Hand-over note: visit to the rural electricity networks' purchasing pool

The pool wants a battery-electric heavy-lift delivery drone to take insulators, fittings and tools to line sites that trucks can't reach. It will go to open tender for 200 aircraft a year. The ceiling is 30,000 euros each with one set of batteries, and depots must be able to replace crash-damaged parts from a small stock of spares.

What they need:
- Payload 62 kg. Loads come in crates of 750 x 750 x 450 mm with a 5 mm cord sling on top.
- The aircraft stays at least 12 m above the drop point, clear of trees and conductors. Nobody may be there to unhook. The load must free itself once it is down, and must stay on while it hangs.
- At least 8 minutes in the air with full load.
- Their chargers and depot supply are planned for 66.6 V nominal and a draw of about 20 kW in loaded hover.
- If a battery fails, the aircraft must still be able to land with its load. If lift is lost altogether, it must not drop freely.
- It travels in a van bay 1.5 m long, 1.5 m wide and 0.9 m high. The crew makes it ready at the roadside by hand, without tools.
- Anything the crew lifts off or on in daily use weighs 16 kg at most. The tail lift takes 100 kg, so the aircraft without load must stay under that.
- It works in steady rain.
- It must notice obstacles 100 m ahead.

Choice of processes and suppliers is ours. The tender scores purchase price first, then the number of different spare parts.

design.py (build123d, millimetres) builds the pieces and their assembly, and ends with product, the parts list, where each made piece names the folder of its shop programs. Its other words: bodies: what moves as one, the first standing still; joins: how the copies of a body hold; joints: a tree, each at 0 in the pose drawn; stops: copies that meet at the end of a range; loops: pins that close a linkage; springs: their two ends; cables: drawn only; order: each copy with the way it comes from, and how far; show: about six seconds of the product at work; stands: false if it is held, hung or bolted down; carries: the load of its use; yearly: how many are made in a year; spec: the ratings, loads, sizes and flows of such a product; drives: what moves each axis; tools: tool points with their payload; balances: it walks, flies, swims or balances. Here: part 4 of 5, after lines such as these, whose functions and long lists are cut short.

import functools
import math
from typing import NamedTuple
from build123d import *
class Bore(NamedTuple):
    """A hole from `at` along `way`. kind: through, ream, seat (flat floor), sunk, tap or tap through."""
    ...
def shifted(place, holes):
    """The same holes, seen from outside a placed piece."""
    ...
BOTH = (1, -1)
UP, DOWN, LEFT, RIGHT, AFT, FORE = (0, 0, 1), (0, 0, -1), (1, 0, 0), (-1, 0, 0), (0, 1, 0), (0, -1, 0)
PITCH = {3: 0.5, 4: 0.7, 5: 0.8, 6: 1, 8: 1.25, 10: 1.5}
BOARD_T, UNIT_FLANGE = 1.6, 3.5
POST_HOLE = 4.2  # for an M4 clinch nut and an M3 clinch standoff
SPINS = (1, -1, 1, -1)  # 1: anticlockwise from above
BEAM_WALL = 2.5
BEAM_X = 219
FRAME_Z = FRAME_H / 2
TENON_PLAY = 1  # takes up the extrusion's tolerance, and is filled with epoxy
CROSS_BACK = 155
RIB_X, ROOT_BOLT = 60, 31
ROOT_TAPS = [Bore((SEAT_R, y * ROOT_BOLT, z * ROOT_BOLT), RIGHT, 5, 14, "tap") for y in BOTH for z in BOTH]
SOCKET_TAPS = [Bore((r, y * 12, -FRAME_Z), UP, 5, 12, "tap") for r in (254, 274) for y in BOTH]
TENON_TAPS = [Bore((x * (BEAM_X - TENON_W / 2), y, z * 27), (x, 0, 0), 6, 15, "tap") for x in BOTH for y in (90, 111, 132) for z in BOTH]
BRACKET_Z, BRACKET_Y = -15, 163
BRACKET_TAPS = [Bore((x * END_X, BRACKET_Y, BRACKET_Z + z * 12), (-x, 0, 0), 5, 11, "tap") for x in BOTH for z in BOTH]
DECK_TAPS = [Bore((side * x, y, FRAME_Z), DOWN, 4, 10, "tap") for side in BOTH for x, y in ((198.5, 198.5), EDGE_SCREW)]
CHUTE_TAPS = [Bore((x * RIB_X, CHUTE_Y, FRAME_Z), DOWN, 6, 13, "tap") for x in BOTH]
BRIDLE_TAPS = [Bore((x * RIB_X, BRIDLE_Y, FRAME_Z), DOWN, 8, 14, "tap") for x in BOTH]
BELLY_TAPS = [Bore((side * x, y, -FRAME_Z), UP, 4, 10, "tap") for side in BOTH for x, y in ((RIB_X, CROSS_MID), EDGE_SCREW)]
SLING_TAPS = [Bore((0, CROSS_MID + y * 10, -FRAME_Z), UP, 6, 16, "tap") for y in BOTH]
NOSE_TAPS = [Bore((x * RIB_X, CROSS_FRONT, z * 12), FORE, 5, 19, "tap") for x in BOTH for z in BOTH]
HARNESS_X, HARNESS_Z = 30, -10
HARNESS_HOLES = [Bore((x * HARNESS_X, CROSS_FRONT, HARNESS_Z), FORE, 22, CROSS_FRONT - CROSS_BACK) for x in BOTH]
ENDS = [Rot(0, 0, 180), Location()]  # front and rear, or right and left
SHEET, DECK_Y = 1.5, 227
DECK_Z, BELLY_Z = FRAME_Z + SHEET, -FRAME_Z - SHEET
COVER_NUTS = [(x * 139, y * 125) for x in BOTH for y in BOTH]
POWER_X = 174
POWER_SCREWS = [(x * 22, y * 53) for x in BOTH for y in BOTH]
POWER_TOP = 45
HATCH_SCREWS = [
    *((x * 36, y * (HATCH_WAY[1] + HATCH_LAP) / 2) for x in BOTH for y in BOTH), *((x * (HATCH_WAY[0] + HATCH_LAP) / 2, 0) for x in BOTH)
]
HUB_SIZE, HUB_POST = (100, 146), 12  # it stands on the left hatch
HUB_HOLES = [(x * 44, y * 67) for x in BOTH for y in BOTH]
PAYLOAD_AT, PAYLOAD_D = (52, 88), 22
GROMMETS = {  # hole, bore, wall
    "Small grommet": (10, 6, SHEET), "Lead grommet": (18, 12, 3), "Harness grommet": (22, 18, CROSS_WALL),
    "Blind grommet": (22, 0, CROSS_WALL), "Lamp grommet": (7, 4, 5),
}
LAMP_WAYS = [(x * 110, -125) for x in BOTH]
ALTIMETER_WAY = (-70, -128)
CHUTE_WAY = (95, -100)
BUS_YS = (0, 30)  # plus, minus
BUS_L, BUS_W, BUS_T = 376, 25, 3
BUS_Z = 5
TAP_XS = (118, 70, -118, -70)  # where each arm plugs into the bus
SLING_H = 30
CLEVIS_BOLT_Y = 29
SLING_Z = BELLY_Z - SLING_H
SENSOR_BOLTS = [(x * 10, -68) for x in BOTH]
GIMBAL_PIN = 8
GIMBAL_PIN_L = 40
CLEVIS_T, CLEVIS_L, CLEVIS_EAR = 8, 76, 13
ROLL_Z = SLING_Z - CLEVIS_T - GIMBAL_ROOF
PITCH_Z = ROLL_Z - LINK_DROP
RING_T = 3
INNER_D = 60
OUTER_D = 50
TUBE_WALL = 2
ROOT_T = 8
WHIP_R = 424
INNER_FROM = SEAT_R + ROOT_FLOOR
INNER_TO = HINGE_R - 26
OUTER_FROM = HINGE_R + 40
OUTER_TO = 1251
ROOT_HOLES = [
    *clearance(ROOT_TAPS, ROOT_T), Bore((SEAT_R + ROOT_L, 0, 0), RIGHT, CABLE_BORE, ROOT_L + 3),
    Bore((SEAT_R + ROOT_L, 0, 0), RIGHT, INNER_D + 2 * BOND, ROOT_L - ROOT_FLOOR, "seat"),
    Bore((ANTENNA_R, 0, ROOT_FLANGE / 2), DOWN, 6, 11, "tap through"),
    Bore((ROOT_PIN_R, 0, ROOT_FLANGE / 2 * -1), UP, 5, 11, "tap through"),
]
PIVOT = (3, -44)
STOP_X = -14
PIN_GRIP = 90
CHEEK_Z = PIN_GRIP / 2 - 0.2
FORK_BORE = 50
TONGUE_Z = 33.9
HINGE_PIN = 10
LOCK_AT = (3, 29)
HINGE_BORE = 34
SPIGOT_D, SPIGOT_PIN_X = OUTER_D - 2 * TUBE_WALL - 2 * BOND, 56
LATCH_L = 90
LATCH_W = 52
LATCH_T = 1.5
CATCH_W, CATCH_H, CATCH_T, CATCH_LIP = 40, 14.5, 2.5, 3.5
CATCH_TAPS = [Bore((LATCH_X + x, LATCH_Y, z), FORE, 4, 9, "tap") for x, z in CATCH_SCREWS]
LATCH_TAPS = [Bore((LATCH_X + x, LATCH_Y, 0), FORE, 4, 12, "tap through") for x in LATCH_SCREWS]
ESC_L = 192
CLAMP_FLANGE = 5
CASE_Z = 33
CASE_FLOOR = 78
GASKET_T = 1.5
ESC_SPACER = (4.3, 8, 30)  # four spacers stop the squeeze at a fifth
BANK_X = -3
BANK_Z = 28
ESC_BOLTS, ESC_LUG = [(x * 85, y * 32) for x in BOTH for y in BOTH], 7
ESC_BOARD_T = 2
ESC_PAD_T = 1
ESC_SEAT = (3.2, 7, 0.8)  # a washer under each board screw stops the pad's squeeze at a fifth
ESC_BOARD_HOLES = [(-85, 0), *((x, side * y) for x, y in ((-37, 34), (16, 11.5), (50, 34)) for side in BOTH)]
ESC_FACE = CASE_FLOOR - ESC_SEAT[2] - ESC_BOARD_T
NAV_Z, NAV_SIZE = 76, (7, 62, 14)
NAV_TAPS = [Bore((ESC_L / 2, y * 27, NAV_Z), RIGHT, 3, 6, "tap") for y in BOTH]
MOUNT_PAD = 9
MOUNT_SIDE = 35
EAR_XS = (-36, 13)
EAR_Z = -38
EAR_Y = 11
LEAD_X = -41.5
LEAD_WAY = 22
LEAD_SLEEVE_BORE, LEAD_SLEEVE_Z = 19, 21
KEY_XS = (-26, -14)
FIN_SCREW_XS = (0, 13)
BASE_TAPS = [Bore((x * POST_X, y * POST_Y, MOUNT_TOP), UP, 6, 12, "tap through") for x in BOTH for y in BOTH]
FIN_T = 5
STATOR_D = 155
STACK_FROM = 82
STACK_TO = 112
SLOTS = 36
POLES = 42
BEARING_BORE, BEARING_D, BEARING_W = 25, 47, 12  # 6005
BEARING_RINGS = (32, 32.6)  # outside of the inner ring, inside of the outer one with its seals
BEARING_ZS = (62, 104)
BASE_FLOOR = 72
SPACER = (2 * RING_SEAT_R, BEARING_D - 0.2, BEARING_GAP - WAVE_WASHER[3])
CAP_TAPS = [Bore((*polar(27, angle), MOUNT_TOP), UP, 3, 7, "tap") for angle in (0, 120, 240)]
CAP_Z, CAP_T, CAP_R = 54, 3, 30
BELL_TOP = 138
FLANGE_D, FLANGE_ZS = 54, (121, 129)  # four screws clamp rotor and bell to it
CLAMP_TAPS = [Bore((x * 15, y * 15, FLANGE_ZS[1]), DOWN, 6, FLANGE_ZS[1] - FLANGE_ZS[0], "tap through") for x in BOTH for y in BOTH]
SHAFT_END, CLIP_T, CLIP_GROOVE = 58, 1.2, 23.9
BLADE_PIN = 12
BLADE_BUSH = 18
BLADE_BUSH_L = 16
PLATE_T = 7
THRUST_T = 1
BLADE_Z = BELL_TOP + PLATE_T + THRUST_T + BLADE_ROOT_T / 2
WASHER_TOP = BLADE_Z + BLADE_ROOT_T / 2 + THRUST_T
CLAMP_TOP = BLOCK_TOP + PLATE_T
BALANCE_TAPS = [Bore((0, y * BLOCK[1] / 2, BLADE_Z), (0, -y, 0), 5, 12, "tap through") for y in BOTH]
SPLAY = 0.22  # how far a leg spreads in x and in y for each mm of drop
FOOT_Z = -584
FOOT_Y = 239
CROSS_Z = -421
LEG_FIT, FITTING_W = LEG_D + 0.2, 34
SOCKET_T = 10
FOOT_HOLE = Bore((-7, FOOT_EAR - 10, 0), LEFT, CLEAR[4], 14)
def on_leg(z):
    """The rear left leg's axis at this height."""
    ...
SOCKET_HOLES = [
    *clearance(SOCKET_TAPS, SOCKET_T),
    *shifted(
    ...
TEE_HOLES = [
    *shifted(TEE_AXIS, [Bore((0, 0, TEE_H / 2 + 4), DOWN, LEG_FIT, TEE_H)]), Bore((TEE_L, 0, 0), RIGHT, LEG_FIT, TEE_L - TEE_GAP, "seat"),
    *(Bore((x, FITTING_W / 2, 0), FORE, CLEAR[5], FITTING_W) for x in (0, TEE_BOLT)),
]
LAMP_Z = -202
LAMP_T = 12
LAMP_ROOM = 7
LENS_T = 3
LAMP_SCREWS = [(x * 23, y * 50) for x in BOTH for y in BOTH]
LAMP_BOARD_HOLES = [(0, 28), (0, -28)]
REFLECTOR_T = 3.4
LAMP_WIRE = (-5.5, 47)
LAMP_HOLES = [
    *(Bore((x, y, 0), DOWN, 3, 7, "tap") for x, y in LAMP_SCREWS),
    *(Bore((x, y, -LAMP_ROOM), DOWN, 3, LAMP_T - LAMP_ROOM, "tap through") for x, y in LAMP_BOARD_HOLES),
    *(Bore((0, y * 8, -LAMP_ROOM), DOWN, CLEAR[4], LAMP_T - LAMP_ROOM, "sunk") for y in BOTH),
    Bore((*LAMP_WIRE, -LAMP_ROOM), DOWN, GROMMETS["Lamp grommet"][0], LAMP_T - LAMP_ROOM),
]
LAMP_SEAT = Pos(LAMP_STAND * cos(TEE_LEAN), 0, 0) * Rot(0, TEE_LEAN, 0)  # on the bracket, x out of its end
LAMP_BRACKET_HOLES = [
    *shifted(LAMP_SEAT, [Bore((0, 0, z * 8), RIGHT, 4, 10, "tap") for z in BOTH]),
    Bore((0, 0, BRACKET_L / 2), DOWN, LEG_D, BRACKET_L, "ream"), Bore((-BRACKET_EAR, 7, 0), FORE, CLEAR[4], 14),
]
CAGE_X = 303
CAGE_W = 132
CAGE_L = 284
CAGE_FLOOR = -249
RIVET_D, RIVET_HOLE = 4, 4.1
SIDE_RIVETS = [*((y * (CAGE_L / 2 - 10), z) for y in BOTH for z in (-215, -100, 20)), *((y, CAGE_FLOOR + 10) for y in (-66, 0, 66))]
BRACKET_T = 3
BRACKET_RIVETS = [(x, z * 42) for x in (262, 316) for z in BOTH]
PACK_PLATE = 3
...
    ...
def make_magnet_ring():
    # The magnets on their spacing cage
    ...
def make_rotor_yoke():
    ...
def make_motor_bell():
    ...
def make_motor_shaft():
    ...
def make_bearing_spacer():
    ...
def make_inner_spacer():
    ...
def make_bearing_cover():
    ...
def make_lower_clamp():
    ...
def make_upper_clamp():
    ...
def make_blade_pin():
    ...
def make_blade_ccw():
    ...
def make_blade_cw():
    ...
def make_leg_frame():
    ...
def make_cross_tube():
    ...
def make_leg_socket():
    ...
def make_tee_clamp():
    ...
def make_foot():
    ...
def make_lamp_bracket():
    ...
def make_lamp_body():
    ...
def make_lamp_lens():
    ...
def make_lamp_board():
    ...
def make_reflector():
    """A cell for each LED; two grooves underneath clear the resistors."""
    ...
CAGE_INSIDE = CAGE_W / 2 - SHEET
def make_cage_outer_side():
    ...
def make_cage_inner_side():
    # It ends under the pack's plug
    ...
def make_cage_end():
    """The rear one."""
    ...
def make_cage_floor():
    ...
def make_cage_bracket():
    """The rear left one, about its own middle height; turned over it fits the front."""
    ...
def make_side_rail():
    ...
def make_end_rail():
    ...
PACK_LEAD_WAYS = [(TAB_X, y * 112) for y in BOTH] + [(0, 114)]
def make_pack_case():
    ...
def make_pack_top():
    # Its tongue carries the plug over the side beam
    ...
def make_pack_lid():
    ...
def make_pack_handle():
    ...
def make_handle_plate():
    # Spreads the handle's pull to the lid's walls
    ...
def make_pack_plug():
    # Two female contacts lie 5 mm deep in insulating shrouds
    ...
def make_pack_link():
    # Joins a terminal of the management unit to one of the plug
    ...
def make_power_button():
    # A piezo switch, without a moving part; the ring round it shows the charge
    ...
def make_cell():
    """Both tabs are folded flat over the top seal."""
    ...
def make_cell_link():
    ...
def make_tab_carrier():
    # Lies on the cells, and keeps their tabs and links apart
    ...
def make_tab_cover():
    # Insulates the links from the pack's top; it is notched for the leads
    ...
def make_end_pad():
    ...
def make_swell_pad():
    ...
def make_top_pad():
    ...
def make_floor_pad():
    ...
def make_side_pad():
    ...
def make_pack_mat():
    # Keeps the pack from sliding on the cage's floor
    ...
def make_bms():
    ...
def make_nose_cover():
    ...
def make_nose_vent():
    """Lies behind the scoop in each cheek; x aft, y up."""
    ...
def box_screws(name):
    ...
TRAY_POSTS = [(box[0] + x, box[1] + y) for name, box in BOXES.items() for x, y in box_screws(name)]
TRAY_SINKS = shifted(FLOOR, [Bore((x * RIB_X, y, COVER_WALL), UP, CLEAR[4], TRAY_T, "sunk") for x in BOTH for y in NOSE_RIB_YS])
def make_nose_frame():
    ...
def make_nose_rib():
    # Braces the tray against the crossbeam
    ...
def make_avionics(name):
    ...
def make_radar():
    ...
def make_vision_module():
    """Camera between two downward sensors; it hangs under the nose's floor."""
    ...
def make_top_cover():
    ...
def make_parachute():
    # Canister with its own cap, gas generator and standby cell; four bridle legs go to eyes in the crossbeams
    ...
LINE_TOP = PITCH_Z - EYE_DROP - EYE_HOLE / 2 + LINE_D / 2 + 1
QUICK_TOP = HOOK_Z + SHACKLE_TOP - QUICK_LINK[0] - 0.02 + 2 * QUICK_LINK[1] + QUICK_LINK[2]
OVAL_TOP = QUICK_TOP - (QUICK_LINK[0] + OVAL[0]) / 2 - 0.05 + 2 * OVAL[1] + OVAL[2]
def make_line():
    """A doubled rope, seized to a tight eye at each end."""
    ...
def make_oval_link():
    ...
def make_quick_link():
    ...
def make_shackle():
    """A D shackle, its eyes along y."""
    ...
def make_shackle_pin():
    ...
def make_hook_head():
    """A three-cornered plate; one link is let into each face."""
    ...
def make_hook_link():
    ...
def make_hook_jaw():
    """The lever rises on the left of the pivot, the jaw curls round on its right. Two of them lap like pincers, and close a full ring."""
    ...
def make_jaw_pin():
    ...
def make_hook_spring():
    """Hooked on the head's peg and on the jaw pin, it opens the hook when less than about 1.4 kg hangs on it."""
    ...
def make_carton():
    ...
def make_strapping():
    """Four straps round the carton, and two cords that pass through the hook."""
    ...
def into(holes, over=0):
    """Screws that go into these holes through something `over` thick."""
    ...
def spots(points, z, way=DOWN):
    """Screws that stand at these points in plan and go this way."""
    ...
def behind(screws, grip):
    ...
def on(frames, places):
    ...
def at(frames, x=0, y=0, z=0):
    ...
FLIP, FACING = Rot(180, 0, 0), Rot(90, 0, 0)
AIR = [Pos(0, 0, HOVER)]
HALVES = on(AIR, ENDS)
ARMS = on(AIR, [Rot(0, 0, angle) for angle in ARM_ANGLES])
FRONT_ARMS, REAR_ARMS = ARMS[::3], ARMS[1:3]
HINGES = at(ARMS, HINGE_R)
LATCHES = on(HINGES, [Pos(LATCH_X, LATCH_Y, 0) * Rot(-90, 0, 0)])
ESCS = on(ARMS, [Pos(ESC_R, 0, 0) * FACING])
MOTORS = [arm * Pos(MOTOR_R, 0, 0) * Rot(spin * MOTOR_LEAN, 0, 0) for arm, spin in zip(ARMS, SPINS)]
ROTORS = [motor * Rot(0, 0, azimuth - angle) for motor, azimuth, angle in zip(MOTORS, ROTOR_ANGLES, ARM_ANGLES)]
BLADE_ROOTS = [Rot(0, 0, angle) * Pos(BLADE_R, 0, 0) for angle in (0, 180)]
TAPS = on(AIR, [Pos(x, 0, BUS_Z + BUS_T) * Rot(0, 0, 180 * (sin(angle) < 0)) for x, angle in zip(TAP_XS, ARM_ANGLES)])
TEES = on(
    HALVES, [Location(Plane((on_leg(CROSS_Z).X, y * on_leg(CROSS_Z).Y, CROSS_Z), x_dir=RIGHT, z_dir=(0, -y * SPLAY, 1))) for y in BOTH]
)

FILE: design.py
FEET = on(HALVES, [Pos(on_leg(FOOT_Z).X, y * FOOT_Y, FOOT_Z) * FACING for y in BOTH])
LEG_SOCKETS = on(HALVES, [Rot(0, 0, y * 45) for y in BOTH])
LEG_UPS = [Vector(-x * SPLAY, SPLAY, 1).normalized() for x in (-1, 1)]
LAMP_BRACKETS = on(
    AIR,
    [
        Location(Plane((x * on_leg(LAMP_Z).X, -on_leg(LAMP_Z).Y, LAMP_Z), x_dir=Vector(FORE) + up * up.Y, z_dir=up))
        for x, up in zip((-1, 1), LEG_UPS)
    ],
)
LAMPS = on(LAMP_BRACKETS, [LAMP_SEAT * Location(Plane((LAMP_T, 0, 0), x_dir=AFT, z_dir=LEFT))])
CAGES = at(HALVES, CAGE_X)
CAGE_BRACKETS = on(HALVES, [Pos(0, 0, BRACKET_Z), Pos(0, 0, BRACKET_Z) * FLIP])
NOSE_FLOOR, NOSE_FACE = on(AIR, [FLOOR]), on(AIR, [FACE])
UNITS = {name: at(NOSE_FLOOR, x, y, UNIT_Z) for name, (x, y, *_) in BOXES.items()}
HOOK_SIDES = on(AIR, ENDS[::-1])
HOOK_LINKS = on(HOOK_SIDES, [Pos(-LINK_X, 0, LINK_Z) * FACING * Rot(0, 0, -90 - HOOK_LEAN)])
HATCHES = on(AIR, [Pos(x, y, BELLY_Z - SHEET) for x, y in hatch_points([(0, 0)])])
LOAD = on(AIR, [CARTON_PLACE])

PLACES = {
    "Crossbeam": HALVES,
    "Side beam": at(HALVES, BEAM_X + TENON_PLAY / 2),
    "Tenon screw": on(HALVES, into(TENON_TAPS, BEAM_WALL)),
    "Deck": at(AIR, z=FRAME_Z),
    "Deck screw": on(HALVES, into(DECK_TAPS, SHEET)),
    "Clinch nut": on(AIR, spots(COVER_NUTS + power_points(POWER_SCREWS), FRAME_Z, UP)),
    "Power socket": at(HALVES, POWER_X),
    "Socket seal": at(HALVES, POWER_X, z=DECK_Z),
    "Socket screw": on(AIR, spots(power_points(POWER_SCREWS), POWER_TOP)),
    "Bus bar": on(AIR, [Pos(0, y, BUS_Z) for y in BUS_YS]),
    "Arm socket": TAPS,
    "Arm plug": TAPS,
    "Bus screw": on(AIR, spots([(x, y) for x in (POWER_X, -POWER_X, *TAP_XS) for y in BUS_YS], BUS_Z, UP)),
    "Belly": at(AIR, z=BELLY_Z),
    "Belly screw": on(HALVES, into(BELLY_TAPS, SHEET)),
    "Small grommet": on(AIR, spots([CHUTE_WAY], DECK_Z) + spots([*LAMP_WAYS, ALTIMETER_WAY], BELLY_Z, UP)),
    "Harness grommet": on(HALVES[:1], into(HARNESS_HOLES + [Bore((x * HARNESS_X, CROSS_BACK, HARNESS_Z), AFT, 0, 0) for x in BOTH])),
    "Blind grommet": on(HALVES[1:], into(HARNESS_HOLES)),
    "Hatch": HATCHES,
    "Hatch nut": on(AIR, spots(hatch_points(HATCH_SCREWS), -FRAME_Z)),
    "Hatch screw": on(HATCHES, spots(HATCH_SCREWS, 0, UP)),
    "Standoff": on(HATCHES[:1], spots(HUB_HOLES, 0)),
    "Hub board": at(HATCHES[:1], z=HUB_POST),
    "Hub screw": on(HATCHES[:1], spots(HUB_HOLES, HUB_POST + BOARD_T)),
    "Payload socket": at(AIR, *PAYLOAD_AT, BELLY_Z),
    "Payload nut": at(AIR, *PAYLOAD_AT, -FRAME_Z),
    "Sling beam": at(AIR, z=SLING_Z + SLING_H / 2),
    "Beam sleeve": on(AIR, [Pos(x, y, SLING_Z) for x, y in BEAM_BOLTS]),
    "Sling screw": on(HALVES, into(SLING_TAPS, SLING_H + SHEET)),
    "Clevis": at(AIR, z=ROLL_Z),
    "Clevis bolt": on(AIR, spots([(0, y * CLEVIS_BOLT_Y) for y in BOTH], SLING_Z - CLEVIS_T, UP)),
    "Cross link": at(AIR, z=ROLL_Z),
    "Line eye": at(AIR, z=PITCH_Z),
    "Gimbal pin": on(at(AIR, z=ROLL_Z), into([CLEVIS_HOLES[-1], CROSS_LINK_HOLES[-1]], 0.1)),
    "Sensor ring": AIR,
    "Ring bolt": on(AIR, spots(SENSOR_BOLTS, -FRAME_Z)),
    "Altimeter": on(AIR, [RING_AT]),
    "Altimeter screw": on(on(AIR, [RING_AT]), spots(ALTIMETER_SCREWS, 0, UP)),
    "Parachute": at(AIR, z=DECK_Z),
    "Parachute screw": on(HALVES, into(CHUTE_TAPS, SHEET + CHUTE_FLANGE)),
    "Bridle eye": on(HALVES, [Pos(hole.at) * Pos(0, 0, SHEET) for hole in BRIDLE_TAPS]),
    "Top cover": AIR,
    "Cover screw": on(AIR, spots(COVER_NUTS, DECK_Z + COVER_WALL)),
    "Nose frame": AIR,
    "Tray nut": on(NOSE_FLOOR, spots(CHIN_SCREWS + SKIN_SCREWS, COVER_WALL + TRAY_T)),
    "Tray standoff": on(NOSE_FLOOR, spots(TRAY_POSTS, COVER_WALL)),
    "Nose rib": on(AIR, [Pos(x * RIB_X, 0, 0) for x in BOTH]),
    "Rib screw": on(AIR, into(TRAY_SINKS)),
    "Nose screw": on(HALVES[:1], into(NOSE_TAPS, TRAY_T + NOSE_RIB_BACK)),
    **UNITS,
    "Unit screw": [screw for name in BOXES for screw in on(UNITS[name], spots(box_screws(name), UNIT_FLANGE))],
    "Radar": NOSE_FACE,
    "Radar screw": on(NOSE_FACE, into([Bore((x, RADAR_SIZE[1], z), FORE, 4, 0) for x, z in RADAR_SCREWS], TRAY_T)),
    "Nose cover": AIR,
    "Nose vent": on(AIR, VENTS),
    "Skin screw": on(NOSE_FLOOR, spots(SKIN_SCREWS, 0, UP)),
    "Vision module": NOSE_FLOOR,
    "Chin screw": on(NOSE_FLOOR, spots(CHIN_SCREWS, -4, UP)),
    "Arm root": ARMS,
    "Root screw": on(ARMS, into(ROOT_TAPS, ROOT_T)),
    "Inner tube": ARMS,
    "Root pin screw": on(ARMS, into(ROOT_HOLES[-1:])),
    "Positioning antenna": on(FRONT_ARMS, into(ROOT_HOLES[-2:-1])),
    "Blanking screw": on(REAR_ARMS, into(ROOT_HOLES[-2:-1])),
    "Whip antenna": at(FRONT_ARMS, WHIP_R),
    "Hinge fork": HINGES,
    "Hinge tongue": HINGES,
    "Hinge bush": on(at(HINGES, *PIVOT), [turn * Pos(0, 0, TONGUE_Z) for turn in (Location(), FLIP)]),
    "Hinge pin": at(HINGES, *PIVOT, CHEEK_Z),
    "Lock pin": at(HINGES, *LOCK_AT, CHEEK_Z) + on(AIR, [Pos(x * POWER_X, CHEEK_Z, LOCK_Z) * Rot(-90, 0, 0) for x in (-1, 1)]),
    "Latch base": LATCHES,
    "Latch lever": LATCHES,
    "Latch bail": LATCHES,
    "Latch screw": on(HINGES, into(LATCH_TAPS, LATCH_T)),
    "Latch keeper": LATCHES,
    "Keeper screw": on(HINGES, into(CATCH_TAPS, CATCH_T)),
    "Fork liner": on(HINGES, spots([(STOP_X, 0)], 0, RIGHT)),
    "Tongue liner": on(HINGES, spots([(STOP_X, 0)], 0, LEFT)),
    "Outer tube": ARMS,

    "Spigot pin screw": at(HINGES, SPIGOT_PIN_X, z=OUTER_D / 2),
    "Controller saddle": ESCS,
    "Controller clamp": ESCS,
    "Capacitor bank": at(ESCS, BANK_X, z=BANK_Z),
    "Controller spacer": on(ESCS, spots(ESC_BOLTS, CASE_Z - ESC_SPACER[2])),
    "Controller gasket": at(ESCS, z=CASE_Z - GASKET_T),
    "Controller case": ESCS,
    "Thermal pad": at(ESCS, z=CASE_FLOOR - ESC_PAD_T),
    "Board washer": on(ESCS, spots(ESC_BOARD_HOLES, CASE_FLOOR, UP)),
    "Controller board": on(ESCS, [Pos(0, 0, ESC_FACE + ESC_BOARD_T) * FLIP]),
    "Board screw": on(ESCS, spots(ESC_BOARD_HOLES, ESC_FACE, UP)),
    "Controller screw": on(ESCS, spots(ESC_BOLTS, -CLAMP_FLANGE, UP)),
    "Navigation lamp": at(ESCS, ESC_L / 2, z=NAV_Z),
    "Navigation screw": on(ESCS, into(NAV_TAPS, NAV_SIZE[0])),
    "Motor mount": MOTORS,
    "Lead sleeve": at(MOTORS, LEAD_X, z=LEAD_SLEEVE_Z),
    "Ear bolt": on(MOTORS, into([Bore((x, EAR_Y, EAR_Z), FORE, 5, 0) for x in EAR_XS])),
    "Key screw": [motor * Pos(KEY_XS[spin < 0], MOUNT_SIDE, 0) * Rot(-90, 0, 0) for motor, spin in zip(MOTORS, SPINS)],
    "Tip fin": MOTORS[::3],
    "Fin screw": on(MOTORS[::3], into([Bore((x, MOUNT_SIDE, 0), FORE, 4, 0) for x in FIN_SCREW_XS], FIN_T)),
    "Motor base": MOTORS,
    "Motor screw": on(MOTORS, into(BASE_TAPS, MOUNT_PAD)),
    "Stator": MOTORS,
    "Bearing outer ring": on(MOTORS, [Pos(0, 0, z) for z in BEARING_ZS]),
    "Bearing inner ring": on(MOTORS, [Pos(0, 0, z) for z in BEARING_ZS]),
    "Wave washer": at(MOTORS, z=BEARING_ZS[0] + BEARING_W),
    "Bearing spacer": at(MOTORS, z=BEARING_ZS[1] - SPACER[2]),
    "Bearing cover": MOTORS,
    "Bearing cover screw": on(MOTORS, into(CAP_TAPS, CAP_T)),
    "Motor shaft": ROTORS,
    "Inner spacer": at(ROTORS, z=BEARING_ZS[0] + BEARING_W),
    "Circlip": at(ROTORS, z=BEARING_ZS[0] - CLIP_T),
    "Motor bell": ROTORS,
    "Rotor yoke": ROTORS,
    "Magnet ring": ROTORS,
    "Lower clamp": ROTORS,
    "Upper clamp": ROTORS,
    "Clamp screw": on(ROTORS, into(CLAMP_TAPS, CLAMP_TOP - FLANGE_ZS[1])),
    "Balance screw": on(ROTORS, into(BALANCE_TAPS)),
    "Blade pin": on(ROTORS, BLADE_ROOTS),
    "Blade nut": on(on(ROTORS, BLADE_ROOTS), [Pos(0, 0, BELL_TOP) * FLIP]),
    "Thrust washer": on(on(ROTORS, BLADE_ROOTS), [Pos(0, 0, z) for z in (BELL_TOP + PLATE_T, WASHER_TOP - THRUST_T)]),
    "Blade spring": at(on(ROTORS, BLADE_ROOTS), z=WASHER_TOP),
    "Blade bush": at(on(ROTORS, BLADE_ROOTS), z=BLADE_Z - BLADE_BUSH_L / 2),
    "Blade CCW": at(on(ROTORS[::2], BLADE_ROOTS), z=BLADE_Z),
    "Blade CW": at(on(ROTORS[1::2], BLADE_ROOTS), z=BLADE_Z),
    "Leg frame": HALVES,
    "Leg socket": LEG_SOCKETS,
    "Leg screw": on(LEG_SOCKETS, into(SOCKET_TAPS, SOCKET_T)),
    "Leg bolt": on(LEG_SOCKETS, into(SOCKET_HOLES[-1:])),
    "Tee clamp": TEES,
    "Tee bolt": on(TEES, into(TEE_HOLES[-2:])),
    "Cross tube": at(TEES[2:], on_leg(CROSS_Z).X),
    "Foot": FEET,
    "Foot bolt": on(FEET, into([FOOT_HOLE])),
    "Lamp bracket": LAMP_BRACKETS,
    "Bracket bolt": on(LAMP_BRACKETS, into(LAMP_BRACKET_HOLES[-1:])),
    "Lamp body": LAMPS,
    "Lamp screw": on(LAMPS, into([hole for hole in LAMP_HOLES if hole.kind == "sunk"])),
    "Lamp grommet": on(LAMPS, spots([LAMP_WIRE], -LAMP_T, UP)),
    "Lamp board": at(LAMPS, z=-LAMP_ROOM),
    "Reflector": at(LAMPS, z=BOARD_T - LAMP_ROOM),
    "Lamp board screw": on(LAMPS, spots(LAMP_BOARD_HOLES, REFLECTOR_T + BOARD_T - LAMP_ROOM)),
    "Lamp lens": LAMPS,
    "Lens screw": on(LAMPS, spots(LAMP_SCREWS, LENS_T)),
    "Cage floor": CAGES,
    "Cage end": on(CAGES, ENDS),
    "Cage outer side": at(CAGES, CAGE_INSIDE),
    "Cage inner side": at(CAGES, -CAGE_W / 2),
    "Cage rivet": on(CAGES, into([Bore((x * CAGE_W / 2, y, z), (-x, 0, 0), RIVET_D, 0) for x in BOTH for y, z in SIDE_RIVETS])),
    "Cage bracket": CAGE_BRACKETS,
    "Bracket rivet": on(CAGE_BRACKETS, into([Bore((x, CAGE_L / 2 + BRACKET_T, z), FORE, RIVET_D, 0) for x, z in BRACKET_RIVETS])),
    "Cage screw": on(HALVES, into(BRACKET_TAPS[:2] + shifted(ENDS[0], BRACKET_TAPS[2:]), BRACKET_T)),
    "Side rail": on(on(CAGES, ENDS), [Pos(-CAGE_INSIDE, y * RAIL_Y + RAIL_W / 2, 0) * FACING for y in BOTH]),
    "End rail": on(CAGES, [Rot(0, 0, y * 90) * Pos(SHEET - CAGE_L / 2, RAIL_W / 2, 0) * FACING for y in BOTH]),
    "Pack mat": at(CAGES, z=CAGE_FLOOR + SHEET),
    "Pack case": at(CAGES, z=PACK_Z),
    "Floor pad": at(CAGES, z=PACK_Z),
    "Swell pad": on(on(CAGES, ENDS), [Pos(0, -CELLS * CELL_T / 2, CELL_Z + CELL_H / 2) * FACING]),
    "End pad": on(on(CAGES, ENDS), [Pos(0, -CELLS * CELL_T / 2 - SWELL_PAD, CELL_Z + CELL_H / 2) * FACING]),
    "Side pad": on(on(CAGES, ENDS), [Location(Plane((CELL_W / 2, 0, CELL_Z + CELL_H - SIDE_PAD_H / 2), x_dir=AFT, z_dir=LEFT))]),
    "Cell": on(CAGES, [Pos(0, y, CELL_Z) * Rot(0, 0, 180 * k) for k, y in enumerate(CELL_YS)]),
    "Tab carrier": at(CAGES, z=CELL_Z + CELL_H),
    "Cell link": on(CAGES, [Pos(x, y, LINK_TOP - LINK_SIZE[2]) for x, y in CELL_LINKS]),
    "Tab cover": at(CAGES, z=LINK_TOP),
    "Top pad": at(CAGES, z=LINK_TOP + TAB_COVER_T),
    "Pack top": at(CAGES, z=PACK_TOP),
    "Pack nut": on(CAGES, spots(BMS_SCREWS, PACK_TOP, UP)),
    "Lead grommet": on(CAGES, spots(PACK_LEAD_WAYS, PACK_TOP, UP)),
    "Pack plug": at(CAGES, z=LID_Z),
    "Plug screw": on(CAGES, spots(PLUG_SCREWS, PACK_TOP, UP)),
    "Management unit": at(CAGES, z=LID_Z),
    "Management screw": on(CAGES, spots(BMS_SCREWS, LID_Z + UNIT_FLANGE)),
    "Pack link": on(CAGES, [Pos(-BMS_SIZE[0] / 2, y * PLUG_PIN_Y, LID_Z + SHELF_Z) for y in BOTH]),
    "Terminal screw": on(CAGES, spots([(x, y * PLUG_PIN_Y) for x in TERMINAL_XS for y in BOTH], LID_Z + SHELF_Z + PACK_LINK[2])),
    "Pack lid": at(CAGES, z=LID_Z),
    "Power button": at(CAGES, *BUTTON_AT, LID_TOP),
    "Button nut": on(CAGES, spots([BUTTON_AT], LID_TOP - LID_WALL, UP)),
    "Relief valve": at(CAGES, *VALVE_AT, LID_TOP),
    "Lid screw": on(CAGES, spots(PORTS, LID_Z + PACK_FLANGE)),
    "Pack handle": at(CAGES, z=LID_TOP),
    "Handle plate": on(CAGES, [Pos(0, y * HANDLE_L / 2, LID_TOP - LID_WALL - HANDLE_PLATE[2]) for y in BOTH]),
    "Handle screw": on(CAGES, spots([(0, y * HANDLE_L / 2) for y in BOTH], LID_TOP - LID_WALL - HANDLE_PLATE[2], UP)),
    "Line": at(AIR, z=LINE_TOP),
    "Oval link": on(AIR, [Pos(0, 0, OVAL_TOP) * Rot(0, 0, 90)]),
    "Quick link": at(AIR, z=QUICK_TOP),
    "Shackle": at(AIR, z=HOOK_Z),
    "Shackle pin": on(AIR, [Pos(0, -SHACKLE_Y, HOOK_Z) * FACING]),
    "Hook head": on(AIR, [Pos(0, 0, HOOK_Z) * FACING]),
    "Head pin": on(HOOK_SIDES, into([Bore((-LINK_X, HOOK_T / 2, LINK_Z), FORE, HOOK_PIN, 0)])),
    "Peg screw": on(AIR, into([Bore((0, HOOK_T / 2, PEG_Z), FORE, HOOK_PIN, 0)], PEG_L)),
    "Hook link": HOOK_LINKS,
    "Knee pin": on(HOOK_SIDES, into([Bore((-KNEE_X, HOOK_T / 2, KNEE_Z), FORE, HOOK_PIN, 0)])),
    "Hook jaw": on(HOOK_SIDES, [Pos(0, HOOK_T / 2, JAW_Z) * FACING]),
    "Jaw pin": on(AIR, [Pos(0, 0, JAW_Z) * FACING]),
    "Jaw nut": on(AIR, [Pos(0, -JAW_PIN_Y, JAW_Z) * FACING]),
    "Hook spring": at(AIR, y=SPRING_Y, z=SPRING_ZS[0]),
    "Carton": LOAD,
    "Strapping": LOAD,
}
NUTS = {  # nut: its bolt and the grip between them
    "Clevis nut": (
        "Clevis bolt", CLEVIS_T + SLING_H + SHEET
    ), "Gimbal nut": ("Gimbal pin", GIMBAL_PIN_L), "Ring nut": ("Ring bolt", SHEET + SLING_H + RING_T),
    "Hinge nut": ("Hinge pin", PIN_GRIP), "Ear nut": ("Ear bolt", 2 * EAR_Y), "Leg nut": (
        "Leg bolt", SOCKET_HOLES[-1].depth
    ), "Tee nut": ("Tee bolt", FITTING_W), "Foot nut": ("Foot bolt", FOOT_HOLE.depth),
    "Bracket nut": (
        "Bracket bolt", LAMP_BRACKET_HOLES[-1].depth
    ), "Head nut": ("Head pin", HOOK_PIN_L), "Knee nut": ("Knee pin", HOOK_PIN_L),
    "Lid nut": ("Lid screw", PACK_PLATE + 2 * PACK_FLANGE),
}
PLACES |= {nut: behind(PLACES[bolt], grip) for nut, (bolt, grip) in NUTS.items()}

# Screws without a lock nut are set with thread locker; the black ones are zinc-flake coated
CAP, BUTTON, SUNK = "ISO4762", "ISO7380", "ISO10642"
SCREWS = {
    "Tenon screw": (CAP, 6, 16), "Deck screw": (BUTTON, 4, 10), "Socket screw": (BUTTON, 4, 8), "Bus screw": (CAP, 6, 12),
    "Belly screw": (BUTTON, 4, 10), "Hub screw": (BUTTON, 3, 6), "Sling screw": (CAP, 6, 45), "Clevis bolt": (CAP, 6, 50),
    "Ring bolt": (CAP, 5, 45), "Altimeter screw": (BUTTON, 3, 10), "Parachute screw": (CAP, 6, 16), "Cover screw": (BUTTON, 4, 8),
    "Rib screw": (SUNK, 4, 12), "Nose screw": (CAP, 5, 30), "Unit screw": (BUTTON, 3, 8), "Radar screw": (BUTTON, 4, 12),
    "Skin screw": (BUTTON, 4, 8), "Chin screw": (BUTTON, 4, 12), "Root screw": (CAP, 5, 20), "Root pin screw": (BUTTON, 5, 12),
    "Blanking screw": (BUTTON, 6, 8), "Latch screw": (BUTTON, 4, 14), "Spigot pin screw": (BUTTON, 3, 6), "Board screw": (BUTTON, 3, 8),
    "Controller screw": (CAP, 4, 45), "Ear bolt": (CAP, 5, 30), "Key screw": (BUTTON, 4, 12), "Fin screw": (BUTTON, 4, 14),
    "Motor screw": (CAP, 6, 20), "Bearing cover screw": (BUTTON, 3, 8), "Clamp screw": (BUTTON, 6, 50), "Leg screw": (CAP, 5, 20),
    "Leg bolt": (BUTTON, 5, 45), "Tee bolt": (BUTTON, 5, 45), "Foot bolt": (BUTTON, 4, 20), "Bracket bolt": (CAP, 4, 20),
    "Lamp screw": (SUNK, 4, 12), "Lamp board screw": (BUTTON, 3, 10), "Lens screw": (BUTTON, 3, 8), "Cage screw": (CAP, 5, 12),
    "Plug screw": (BUTTON, 4, 12), "Management screw": (BUTTON, 4, 10), "Lid screw": (BUTTON, 4, 20), "Handle screw": (BUTTON, 6, 20),
    "Hatch screw": (BUTTON, 4, 8), "Keeper screw": (BUTTON, 4, 10), "Navigation screw": (BUTTON, 3, 12), "Balance screw": (BUTTON, 5, 8),
    "Terminal screw": (BUTTON, 6, 12),
}
SHOULDER_SCREWS = {
    "Gimbal pin": (GIMBAL_PIN, GIMBAL_PIN_L), "Hinge pin": (HINGE_PIN, PIN_GRIP), "Head pin": (HOOK_PIN, HOOK_PIN_L),
    "Knee pin": (HOOK_PIN, HOOK_PIN_L), "Peg screw": (HOOK_PIN, PEG_L),
}
NUT_SIZES = {nut: SCREWS[bolt][1] if bolt in SCREWS else SHOULDERS[SHOULDER_SCREWS[bolt][0]][0] for nut, (bolt, _) in NUTS.items()}
NUT_SIZES |= {"Blade nut": 10, "Jaw nut": 8}


def placed(name, piece):
    return [place * piece for place in PLACES[name]]


def screws(name):
    return placed(name, make_screw(*SCREWS[name]) if name in SCREWS else make_shoulder_screw(*SHOULDER_SCREWS[name]))


def nuts(name):
    return placed(name, make_nut(NUT_SIZES[name]))


if __name__ == "__main__":
    assembly = Compound(children=[
        *placed("Crossbeam", make_crossbeam()),  # Crossbeam
        *placed("Side beam", make_side_beam()),  # Side beam
        *screws("Tenon screw"),  # Tenon screw
        *placed("Deck", make_deck()),  # Deck
        *screws("Deck screw"),  # Deck screw
        *placed("Clinch nut", make_clinch_nut()),  # Clinch nut
        *placed("Power socket", make_power_socket()),  # Power socket
        *placed("Socket seal", make_socket_seal()),  # Socket seal
        *screws("Socket screw"),  # Socket screw
        *placed("Bus bar", make_bus_bar()),  # Bus bar
        *placed("Arm socket", make_arm_socket()),  # Arm socket
        *placed("Arm plug", make_arm_plug()),  # Arm plug
        *screws("Bus screw"),  # Bus screw
        *placed("Belly", make_belly()),  # Belly
        *screws("Belly screw"),  # Belly screw
        *placed("Small grommet", make_grommet(*GROMMETS["Small grommet"])),  # Small grommet
        *placed("Harness grommet", make_grommet(*GROMMETS["Harness grommet"])),  # Harness grommet
        *placed("Blind grommet", make_grommet(*GROMMETS["Blind grommet"])),  # Blind grommet
        *placed("Hatch", make_hatch()),  # Hatch
        *placed("Hatch nut", make_clinch_nut()),  # Hatch nut
        *screws("Hatch screw"),  # Hatch screw
        *placed("Standoff", make_ring(3, POST_HOLE, HUB_POST)),  # Standoff
        *placed("Hub board", make_hub_board()),  # Hub board
        *screws("Hub screw"),  # Hub screw
        *placed("Payload socket", make_payload_socket()),  # Payload socket
        *placed("Payload nut", make_panel_nut(PAYLOAD_D, 27, 4)),  # Payload nut
        *placed("Sling beam", make_sling_beam()),  # Sling beam
        *placed("Beam sleeve", make_beam_sleeve()),  # Beam sleeve
        *screws("Sling screw"),  # Sling screw
        *placed("Clevis", make_clevis()),  # Clevis
        *screws("Clevis bolt"),  # Clevis bolt
        *nuts("Clevis nut"),  # Clevis nut
        *placed("Cross link", make_cross_link()),  # Cross link
        *placed("Line eye", make_line_eye()),  # Line eye
        *screws("Gimbal pin"),  # Gimbal pin
        *nuts("Gimbal nut"),  # Gimbal nut
        *placed("Sensor ring", make_sensor_ring()),  # Sensor ring
        *screws("Ring bolt"),  # Ring bolt
        *nuts("Ring nut"),  # Ring nut
        *placed("Altimeter", make_altimeter()),  # Altimeter
        *screws("Altimeter screw"),  # Altimeter screw
        *placed("Parachute", make_parachute()),  # Parachute
        *screws("Parachute screw"),  # Parachute screw
        *placed("Bridle eye", make_eye_bolt()),  # Bridle eye
        *placed("Top cover", make_top_cover()),  # Top cover
        *screws("Cover screw"),  # Cover screw
        *placed("Nose frame", make_nose_frame()),  # Nose frame
        *placed("Tray nut", make_clinch_nut()),  # Tray nut
        *placed("Tray standoff", make_ring(3, POST_HOLE, TRAY_POST)),  # Tray standoff
        *placed("Nose rib", make_nose_rib()),  # Nose rib
        *screws("Rib screw"),  # Rib screw
        *screws("Nose screw"),  # Nose screw
        *placed("Flight controller", make_avionics("Flight controller")),  # Flight controller
        *placed("Radio", make_avionics("Radio")),  # Radio
        *placed("Network module", make_avionics("Network module")),  # Network module
        *screws("Unit screw"),  # Unit screw
        *placed("Radar", make_radar()),  # Radar
        *screws("Radar screw"),  # Radar screw
        *placed("Nose cover", make_nose_cover()),  # Nose cover
        *placed("Nose vent", make_nose_vent()),  # Nose vent
        *screws("Skin screw"),  # Skin screw
        *placed("Vision module", make_vision_module()),  # Vision module
        *screws("Chin screw"),  # Chin screw
        *placed("Arm root", make_arm_root()),  # Arm root
        *screws("Root screw"),  # Root screw
        *placed("Inner tube", make_inner_tube()),  # Inner tube
        *screws("Root pin screw"),  # Root pin screw
        *placed("Positioning antenna", make_gnss_antenna()),  # Positioning antenna
        *screws("Blanking screw"),  # Blanking screw
        *placed("Whip antenna", make_whip_antenna()),  # Whip antenna
        *placed("Hinge fork", make_hinge_fork()),  # Hinge fork
        *placed("Hinge tongue", make_hinge_tongue()),  # Hinge tongue
        *placed("Hinge bush", make_hinge_bush()),  # Hinge bush
        *screws("Hinge pin"),  # Hinge pin
        *nuts("Hinge nut"),  # Hinge nut
        *placed("Lock pin", make_lock_pin()),  # Lock pin
        *placed("Latch base", make_latch_base()),  # Latch base
        *placed("Latch lever", make_latch_lever()),  # Latch lever
        *placed("Latch bail", make_latch_bail()),  # Latch bail
        *screws("Latch screw"),  # Latch screw
        *placed("Latch keeper", make_latch_keeper()),  # Latch keeper
        *screws("Keeper screw"),  # Keeper screw
        *placed("Fork liner", make_liner(FORK_BORE)),  # Fork liner
        *placed("Tongue liner", make_liner(HINGE_BORE)),  # Tongue liner
        *placed("Outer tube", make_outer_tube()),  # Outer tube
        *screws("Spigot pin screw"),  # Spigot pin screw
        *placed("Controller saddle", make_controller_saddle()),  # Controller saddle
        *placed("Controller clamp", make_controller_clamp()),  # Controller clamp
        *placed("Capacitor bank", make_capacitor_bank()),  # Capacitor bank
        *placed("Controller spacer", make_ring(*ESC_SPACER)),  # Controller spacer
        *placed("Controller gasket", make_controller_gasket()),  # Controller gasket
        *placed("Controller case", make_controller_case()),  # Controller case
        *placed("Thermal pad", make_thermal_pad()),  # Thermal pad
        *placed("Board washer", make_ring(*ESC_SEAT)),  # Board washer
        *placed("Controller board", make_controller_board()),  # Controller board
        *screws("Board screw"),  # Board screw
        *screws("Controller screw"),  # Controller screw
        *placed("Navigation lamp", make_navigation_lamp()),  # Navigation lamp
        *screws("Navigation screw"),  # Navigation screw
        *placed("Motor mount", make_motor_mount()),  # Motor mount
        *placed("Lead sleeve", make_ring(LEAD_SLEEVE_BORE, LEAD_WAY, BASE_FLOOR + 1 - LEAD_SLEEVE_Z)),  # Lead sleeve
        *screws("Ear bolt"),  # Ear bolt
        *nuts("Ear nut"),  # Ear nut
        *screws("Key screw"),  # Key screw
        *placed("Tip fin", make_tip_fin()),  # Tip fin
        *screws("Fin screw"),  # Fin screw
        *placed("Motor base", make_motor_base()),  # Motor base
        *screws("Motor screw"),  # Motor screw
        *placed("Stator", make_stator()),  # Stator
        *placed("Bearing outer ring", make_ring(BEARING_RINGS[1], BEARING_D, BEARING_W)),  # Bearing outer ring
        *placed("Bearing inner ring", make_ring(BEARING_BORE, BEARING_RINGS[0], BEARING_W)),  # Bearing inner ring
        *placed("Wave washer", make_wave_washer()),  # Wave washer
        *placed("Bearing spacer", make_bearing_spacer()),  # Bearing spacer
        *placed("Bearing cover", make_bearing_cover()),  # Bearing cover
        *screws("Bearing cover screw"),  # Bearing cover screw
        *placed("Motor shaft", make_motor_shaft()),  # Motor shaft
        *placed("Inner spacer", make_inner_spacer()),  # Inner spacer
        *placed("Circlip", make_circlip()),  # Circlip
        *placed("Motor bell", make_motor_bell()),  # Motor bell
        *placed("Rotor yoke", make_rotor_yoke()),  # Rotor yoke
        *placed("Magnet ring", make_magnet_ring()),  # Magnet ring
        *placed("Lower clamp", make_lower_clamp()),  # Lower clamp
        *placed("Upper clamp", make_upper_clamp()),  # Upper clamp
        *screws("Clamp screw"),  # Clamp screw
        *screws("Balance screw"),  # Balance screw
        *placed("Blade pin", make_blade_pin()),  # Blade pin
        *nuts("Blade nut"),  # Blade nut
        *placed("Thrust washer", make_ring(12.2, 40, THRUST_T)),  # Thrust washer
        *placed("Blade spring", make_disc_spring()),  # Blade spring
        *placed("Blade bush", make_ring(BLADE_PIN + 0.04, BLADE_BUSH, BLADE_BUSH_L)),  # Blade bush
        *placed("Blade CCW", make_blade_ccw()),  # Blade CCW
        *placed("Blade CW", make_blade_cw()),  # Blade CW
        *placed("Leg frame", make_leg_frame()),  # Leg frame
        *placed("Leg socket", make_leg_socket()),  # Leg socket
        *screws("Leg screw"),  # Leg screw
        *screws("Leg bolt"),  # Leg bolt
        *nuts("Leg nut"),  # Leg nut
        *placed("Tee clamp", make_tee_clamp()),  # Tee clamp
        *screws("Tee bolt"),  # Tee bolt
        *nuts("Tee nut"),  # Tee nut
        *placed("Cross tube", make_cross_tube()),  # Cross tube
        *placed("Foot", make_foot()),  # Foot
        *screws("Foot bolt"),  # Foot bolt
        *nuts("Foot nut"),  # Foot nut
        *placed("Lamp bracket", make_lamp_bracket()),  # Lamp bracket
        *screws("Bracket bolt"),  # Bracket bolt
        *nuts("Bracket nut"),  # Bracket nut
        *placed("Lamp body", make_lamp_body()),  # Lamp body
        *screws("Lamp screw"),  # Lamp screw
        *placed("Lamp grommet", make_grommet(*GROMMETS["Lamp grommet"])),  # Lamp grommet
        *placed("Lamp board", make_lamp_board()),  # Lamp board
        *placed("Reflector", make_reflector()),  # Reflector
        *screws("Lamp board screw"),  # Lamp board screw
        *placed("Lamp lens", make_lamp_lens()),  # Lamp lens
        *screws("Lens screw"),  # Lens screw
        *placed("Cage floor", make_cage_floor()),  # Cage floor
        *placed("Cage end", make_cage_end()),  # Cage end
        *placed("Cage outer side", make_cage_outer_side()),  # Cage outer side
        *placed("Cage inner side", make_cage_inner_side()),  # Cage inner side
        *placed("Cage rivet", make_rivet(2 * SHEET)),  # Cage rivet
        *placed("Cage bracket", make_cage_bracket()),  # Cage bracket
        *placed("Bracket rivet", make_rivet(SHEET + BRACKET_T)),  # Bracket rivet
        *screws("Cage screw"),  # Cage screw
        *placed("Side rail", make_side_rail()),  # Side rail
        *placed("End rail", make_end_rail()),  # End rail
        *placed("Pack mat", make_pack_mat()),  # Pack mat
        *placed("Pack case", make_pack_case()),  # Pack case
        *placed("Floor pad", make_floor_pad()),  # Floor pad
        *placed("Swell pad", make_swell_pad()),  # Swell pad
        *placed("End pad", make_end_pad()),  # End pad
        *placed("Side pad", make_side_pad()),  # Side pad
        *placed("Cell", make_cell()),  # Cell
        *placed("Tab carrier", make_tab_carrier()),  # Tab carrier
        *placed("Cell link", make_cell_link()),  # Cell link
        *placed("Tab cover", make_tab_cover()),  # Tab cover
        *placed("Top pad", make_top_pad()),  # Top pad
        *placed("Pack top", make_pack_top()),  # Pack top
        *placed("Pack nut", make_clinch_nut()),  # Pack nut
        *placed("Lead grommet", make_grommet(*GROMMETS["Lead grommet"])),  # Lead grommet
        *placed("Pack plug", make_pack_plug()),  # Pack plug
        *screws("Plug screw"),  # Plug screw
        *placed("Management unit", make_bms()),  # Management unit
        *screws("Management screw"),  # Management screw
        *placed("Pack link", make_pack_link()),  # Pack link
        *screws("Terminal screw"),  # Terminal screw
        *placed("Pack lid", make_pack_lid()),  # Pack lid
        *placed("Power button", make_power_button()),  # Power button
        *placed("Button nut", make_panel_nut(BUTTON_D, 19, 3)),  # Button nut
        *placed("Relief valve", make_grommet(VALVE_D, 0, LID_WALL)),  # Relief valve
        *screws("Lid screw"),  # Lid screw
        *nuts("Lid nut"),  # Lid nut
        *placed("Pack handle", make_pack_handle()),  # Pack handle
        *placed("Handle plate", make_handle_plate()),  # Handle plate
        *screws("Handle screw"),  # Handle screw
        *placed("Line", make_line()),  # Line
        *placed("Oval link", make_oval_link()),  # Oval link
        *placed("Quick link", make_quick_link()),  # Quick link
        *placed("Shackle", make_shackle()),  # Shackle
        *placed("Shackle pin", make_shackle_pin()),  # Shackle pin
        *placed("Hook head", make_hook_head()),  # Hook head
        *screws("Head pin"),  # Head pin
        *nuts("Head nut"),  # Head nut
        *placed("Hook link", make_hook_link()),  # Hook link
        *screws("Peg screw"),  # Peg screw
        *screws("Knee pin"),  # Knee pin
        *nuts("Knee nut"),  # Knee nut
        *placed("Hook jaw", make_hook_jaw()),  # Hook jaw
        *placed("Jaw pin", make_jaw_pin()),  # Jaw pin
        *nuts("Jaw nut"),  # Jaw nut
        *placed("Hook spring", make_hook_spring()),  # Hook spring
        *placed("Carton", make_carton()),  # Carton
        *placed("Strapping", make_strapping()),  # Strapping
    ])

AL = "aluminium 6061-T6"
HARD_AL = "aluminium 7075-T6"
SHEET_AL = "aluminium 5052-H32"
STAINLESS = "stainless steel 304"
ALLOY_STEEL = "alloy steel 42CrMo4"
NYLON = "PA6-GF30"
BLACK = "#17181a anodised"
DARK = "#303134 anodised"
PAINTED = "#17181a paint"
PLASTIC = "#1b1c1e plastic"
GREY = "#8d909c plastic"
MADE = {
    (AL, BLACK): [
        "Crossbeam", "Side beam", "Sling beam", "Arm root", "Hinge fork", "Hinge tongue", "Controller case", "Motor mount",
        "Motor base", "Motor bell", "Bearing cover", "Leg frame", "Cross tube", "Leg socket", "Lamp bracket", "Lamp body",
    ],
    (AL, "aluminium"): ["Bearing spacer", "Inner spacer", "Beam sleeve", "Nose rib"],
    (AL, "#3a414d anodised"): ["Tee clamp"],
    (AL, DARK): ["Pack top"],
    ("PC-ABS V0", "#2c2d30 plastic"): ["Pack case"],
    (HARD_AL, BLACK): ["Lower clamp", "Upper clamp", "Clevis", "Cross link", "Line eye"],
    (HARD_AL, "aluminium"): ["Hook head", "Hook jaw"],
    (SHEET_AL, BLACK): ["Deck", "Belly", "Hatch", "Cage outer side", "Cage inner side", "Cage bracket"],
    (SHEET_AL, DARK): ["Cage floor", "Cage end"],
    (SHEET_AL, "aluminium"): ["Nose frame", "Sensor ring", "Tip fin", "Handle plate"],
    (STAINLESS, "stainless steel"): ["Hook link", "Hook spring"],
    (ALLOY_STEEL, "blackened steel"): ["Motor shaft", "Blade pin", "Jaw pin"],
    ("mild steel S235", PAINTED): ["Rotor yoke"],
    ("copper", "nickel"): ["Bus bar", "Pack link"],
    ("copper", "copper"): ["Cell link"],
    (NYLON, PLASTIC): ["Controller saddle", "Controller clamp"],
    ("PA6-CF30", PLASTIC): ["Blade CCW", "Blade CW"],  # stiffer than glass-filled nylon when damp, against flutter
    ("PC V0", "clear"): ["Tab carrier", "Tab cover"],
    ("ASA", PLASTIC): ["Side rail", "End rail"],
    ("ASA", GREY): ["Nose cover"],
    ("ASA", "#72747f plastic"): ["Nose vent"],
    ("ASA", "#2c2d30 plastic"): ["Top cover"],
    ("PC-ABS V0", "#a09a9a plastic"): ["Pack lid"],
    ("ABS", "chrome"): ["Reflector"],
    ("acrylic", "clear"): ["Lamp lens"],
    ("rubber EPDM", "#3a414d rubber"): ["Foot"],
    ("rubber EPDM", "black rubber"): ["Controller gasket", "Pack mat"],
    ("silicone", "grey rubber"): ["Thermal pad"],
    ("foam", "black rubber"): ["Floor pad", "Swell pad", "End pad", "Side pad", "Top pad", "Socket seal"],
    ("FR4", "green plastic"): ["Hub board", "Controller board"],
    ("FR4", "white plastic"): ["Lamp board"],
}
BRIGHT = (
    "Ring bolt", "Ring nut", "Altimeter screw", "Ear bolt", "Ear nut", "Motor screw", "Key screw", "Fin screw", "Lens screw", "Cage screw",
    "Leg bolt", "Leg nut", "Latch screw", "Jaw nut", "Head nut", "Knee nut", "Navigation screw", "Terminal screw",
)


def bought(name, material, finish, grams, *threads, **words):
    return {
        "bought": name, "material": material, "finish": finish, "grams": grams, **({"threads": list(threads)} if threads else {}), **words
    }


def thread(d, start, way, length, male=False, pitch=None):
    return {"male": male, "d": d, "pitch": pitch or PITCH[d], "from": list(start), "to": list(Vector(start) + Vector(way) * length)}


def shoulder_screw(d, length):
    size, reach, head, high = SHOULDERS[d]
    grams = round(0.0062 * (d * d * length + size * size * reach + head * head * high))
    return bought(
        f"hardened fitting screw with shoulder {d} h8 x {length} and thread M{size}, 12.9", "alloy steel 12.9", "blackened steel", grams,
        thread(size, (0, 0, -length), DOWN, reach, True),
    )

LATCH = f"toggle latch {LATCH_L} x {LATCH_W}, strip bail, slotted base, hooked keeper, black stainless, 1000 N"
SHACKLE = "long D shackle 6 mm with a socket-head screw pin, stainless, 300 kg"
MOTOR = (
    f"frameless brushless outrunner motor {STATOR_D} x {STACK_TO - STACK_FROM}, {SLOTS}N{POLES}P, 48 rpm/V, 75 V, "
    "26 N m rated, 50 N m peak"
)
BUS_THREADS = lambda z: [thread(6, (0, y, z), UP, 11) for y in (-BUS_YS[1], 0, BUS_YS[1])]
TERMINAL_THREADS = lambda x: [thread(6, (x, y * PLUG_PIN_Y, SHELF_Z), DOWN, 11) for y in BOTH]
PIECES = {
    **{
        name: {"folder": name.lower().replace(" ", "_"), "material": material, "finish": finish}
        for (material, finish), names in MADE.items()
        for name in names
    },
    **{
        name: {"bought": f"{standard} M{d}x{length}", "finish": "stainless steel" if name in BRIGHT else "blackened steel"}
        for name, (standard, d, length) in SCREWS.items()
    },
    **{
        name: {"bought": f"ISO10511 M{d}", "finish": "stainless steel" if name in BRIGHT else "blackened steel"}
        for name, d in NUT_SIZES.items()
    },
    **{name: shoulder_screw(*size) for name, size in SHOULDER_SCREWS.items()},
    **{
        name: bought(
            f"rubber grommet for a {hole} mm hole, {f'bore {bore}' if bore else 'closed'}, EPDM", "rubber EPDM", "black rubber",
            round(hole**2 / 160, 1),
        )
        for name, (hole, bore, _) in GROMMETS.items()
    },
    **{name: {"bought": "CLINCH M4"} for name in ("Clinch nut", "Hatch nut", "Tray nut", "Pack nut")},
    "Tray standoff": {"bought": f"STANDOFF M3x{TRAY_POST}"},
    "Controller spacer": bought("aluminium round spacer M4 x 30, plain, outside 8", "aluminium", "aluminium", 2.9),
    "Capacitor bank": bought("potted bank of polymer capacitors 100 V 2200 uF, 110 A ripple, flat leads", "PC", PLASTIC, 125),
    "Board washer": bought("shim washer 3.2 x 7 x 0.8", STAINLESS, "stainless steel", 0.2),
    "Lead sleeve": bought("silicone sleeve 19 x 22, cut to 52", "silicone", "black rubber", 6),
    "Fork liner": bought(f"rubber cable bush for a {FORK_BORE} mm bore, EPDM", "rubber EPDM", "black rubber", 5),
    "Tongue liner": bought(f"rubber cable bush for a {HINGE_BORE} mm bore, EPDM", "rubber EPDM", "black rubber", 3),
    "Bridle eye": bought(
        "lifting eye bolt DIN 580 M8, 140 kg, breaks at 8 kN", "steel C45", "zinc steel", 50, thread(8, (0, 0, 0), DOWN, 13, True)
    ),
    "Standoff": {"bought": f"STANDOFF M3x{HUB_POST}"},
    "Cage rivet": {"bought": f"RIVET {RIVET_D}x{2 * SHEET:g}", "material": SHEET_AL, "finish": BLACK},
    "Bracket rivet": {"bought": f"RIVET {RIVET_D}x{SHEET + BRACKET_T}", "material": SHEET_AL, "finish": BLACK},
    "Bearing outer ring": {"bought": "BEARING 6005"},
    "Bearing inner ring": {"bought": "BEARING 6005"},
    "Wave washer": bought("wave spring washer for a 47 mm bearing, 46.6 x 39.2 x 0.6, 90 N", "spring steel", "steel", 2.35, flexible=True),
    "Circlip": bought("shaft circlip DIN 471 25 x 1.2, groove 23.9 x 1.3", "spring steel", "blackened steel", 1.9, flexible=True),
    "Hinge bush": bought("flanged plain bush 10 x 12 x 15, flange 18, plastic", "acetal (POM)", "grey plastic", 1),
    "Blade bush": bought(f"solid bronze bush {BLADE_PIN} x {BLADE_BUSH} x {BLADE_BUSH_L}, CuSn8, 150 MPa", "phosphor bronze", "bronze", 20),
    "Thrust washer": bought("shim washer 12.2 x 40 x 1, hard stainless", STAINLESS, "stainless steel", 9),
    "Blade spring": bought("disc spring DIN 2093 C, 25 x 12.2 x 0.7, 600 N", "spring steel", "blackened steel", 2.05, flexible=True),
    "Lock pin": bought("ball lock pin 8 x 90, button head, stainless, 28 kN double shear", STAINLESS, "blackened steel", 46),
    "Latch base": bought(LATCH, STAINLESS, PAINTED, 34),
    "Latch lever": bought(LATCH, STAINLESS, PAINTED, 40),
    "Latch bail": bought(LATCH, STAINLESS, PAINTED, 12),
    "Latch keeper": bought(LATCH, STAINLESS, PAINTED, 33),
    "Inner tube": bought(
        f"carbon fibre tube {INNER_D} x {INNER_D - 2 * TUBE_WALL} x {INNER_TO - INNER_FROM}, cut and drilled by its maker", "carbon fibre",
        PLASTIC, 180,
    ),
    "Outer tube": bought(
        f"carbon fibre tube {OUTER_D} x {OUTER_D - 2 * TUBE_WALL} x {OUTER_TO - OUTER_FROM}, cut and drilled by its maker", "carbon fibre",
        PLASTIC, 262,
    ),
    "Stator": bought(MOTOR, "electrical steel M270-35A", "#55565a paint", 1900),
    "Magnet ring": bought(MOTOR, "neodymium", "steel", 390),
    "Navigation lamp": bought("LED navigation lamp 12 V 2 W, sealed, IP67", "PC", "white plastic", 8),
    "Positioning antenna": bought("helical RTK GNSS antenna, M6 stud, IP67", "ASA", PLASTIC, 60, thread(6, (0, 0, 0), DOWN, 8, True)),
    "Whip antenna": bought("whip antenna 2.4 / 5.8 GHz, IP67", "TPU", PLASTIC, 12),
    "Power socket": bought(
        "blind-mating battery socket 100 V 500 A, touch-proof, with CAN contacts and an outlet with 5 A fuse, IP67", NYLON, PLASTIC, 280,
        *BUS_THREADS(BUS_Z + BUS_T),
    ),
    "Pack plug": bought(
        "blind-mating battery plug 100 V 500 A, shrouded female contacts, with CAN contacts, IP67", NYLON, PLASTIC, 220,
        *(thread(4, (x, y, 0), UP, 11) for x, y in PLUG_SCREWS), *TERMINAL_THREADS(TERMINAL_XS[0]),
    ),
    "Power button": bought(
        "piezo push button 16 mm with a ring lamp for the charge, 12 V, IP68", "aluminium", "aluminium", 9,
        thread(BUTTON_D, (0, 0, 0), DOWN, BUTTON_L, True, 1),
    ),
    "Button nut": bought("panel nut M16 x 1", "brass", "nickel", 3, thread(BUTTON_D, (0, 0, 0), UP, 3, False, 1)),
    "Relief valve": bought("snap-in pressure relief valve for a 16 mm hole, opens at 0.1 bar, IP67", "silicone", "black rubber", 2),
    "Arm socket": bought("keyed power socket 100 V 300 A with 250 A fuse", NYLON, "orange plastic", 95, *BUS_THREADS(0)),
    "Arm plug": bought("keyed, latching power plug 100 V 300 A", NYLON, "orange plastic", 40),
    "Payload socket": bought(
        "circular connector M22, 8 pole, 24 V 10 A, with cap, IP67", "aluminium", "aluminium", 70,
        thread(PAYLOAD_D, (0, 0, 0), UP, 12, True, 1),
    ),
    "Payload nut": bought("panel nut M22 x 1", "brass", "nickel", 7, thread(PAYLOAD_D, (0, 0, 0), UP, 4, False, 1)),
    "Altimeter": bought(
        "radar altimeter 24 GHz, 12 V 2 W, CAN, IP67", "ASA", PLASTIC, 90, *(thread(3, (x, y, RING_T), UP, 9) for x, y in ALTIMETER_SCREWS)
    ),
    "Radar": bought(
        "4D imaging radar 77 GHz, 150 m, 12 V 12 W, CAN, IP67", AL, "#2e2f31 plastic", 420,
        *(thread(4, (x, RADAR_SIZE[1], z), FORE, 13) for x, z in RADAR_SCREWS),
    ),
    "Vision module": bought("FPV camera with two downward vision sensors, 12 V 6 W, IP67", AL, "#4a4b4f plastic", 220),
    "Flight controller": bought(
        "flight controller with triple IMU, barometer and dual RTK receiver, three CAN ports, 12 V 8 W, IP67", AL, DARK, 190
    ),
    "Radio": bought("radio link 2.4 / 5.8 GHz, 6 km, 12 V 6 W, IP67", AL, DARK, 70),
    "Network module": bought("4G network module, 12 V 3 W, IP67", AL, DARK, 60),
    "Parachute": bought("ballistic rescue parachute for 170 kg, self-triggering, 12 V", "ASA", "#2c2d30 plastic", 3600),
    "Cell": bought("lithium pouch cell 3.7 V 34 Ah, 10 C, 15 C for 10 s", "aluminium", "aluminium", 620),
    "Management unit": bought(
        "battery management unit 18S 75.6 V 350 A, 500 A for 10 s, with protection, balancing, pre-charge, solid-state switch, fuse, "
        "thermistors and CAN", AL, "aluminium", 380, *TERMINAL_THREADS(TERMINAL_XS[1]),
    ),
    "Pack handle": bought(
        f"bridge handle {HANDLE_L}, M6, 1000 N", NYLON, PLASTIC, 70, *(thread(6, (0, y * HANDLE_L / 2, 0), UP, 16) for y in BOTH)
    ),
    "Line": bought("UHMWPE rope 6 mm, 35 kN, doubled, an eye at each end", "rope", "#b5521c plastic", 26),
    "Oval link": bought("welded chain link 5 x 41, stainless, 160 kg", STAINLESS, "dark grey paint", 18),
    "Quick link": bought("chain quick link 6 mm, long, stainless, 400 kg", STAINLESS, "dark grey paint", 40),
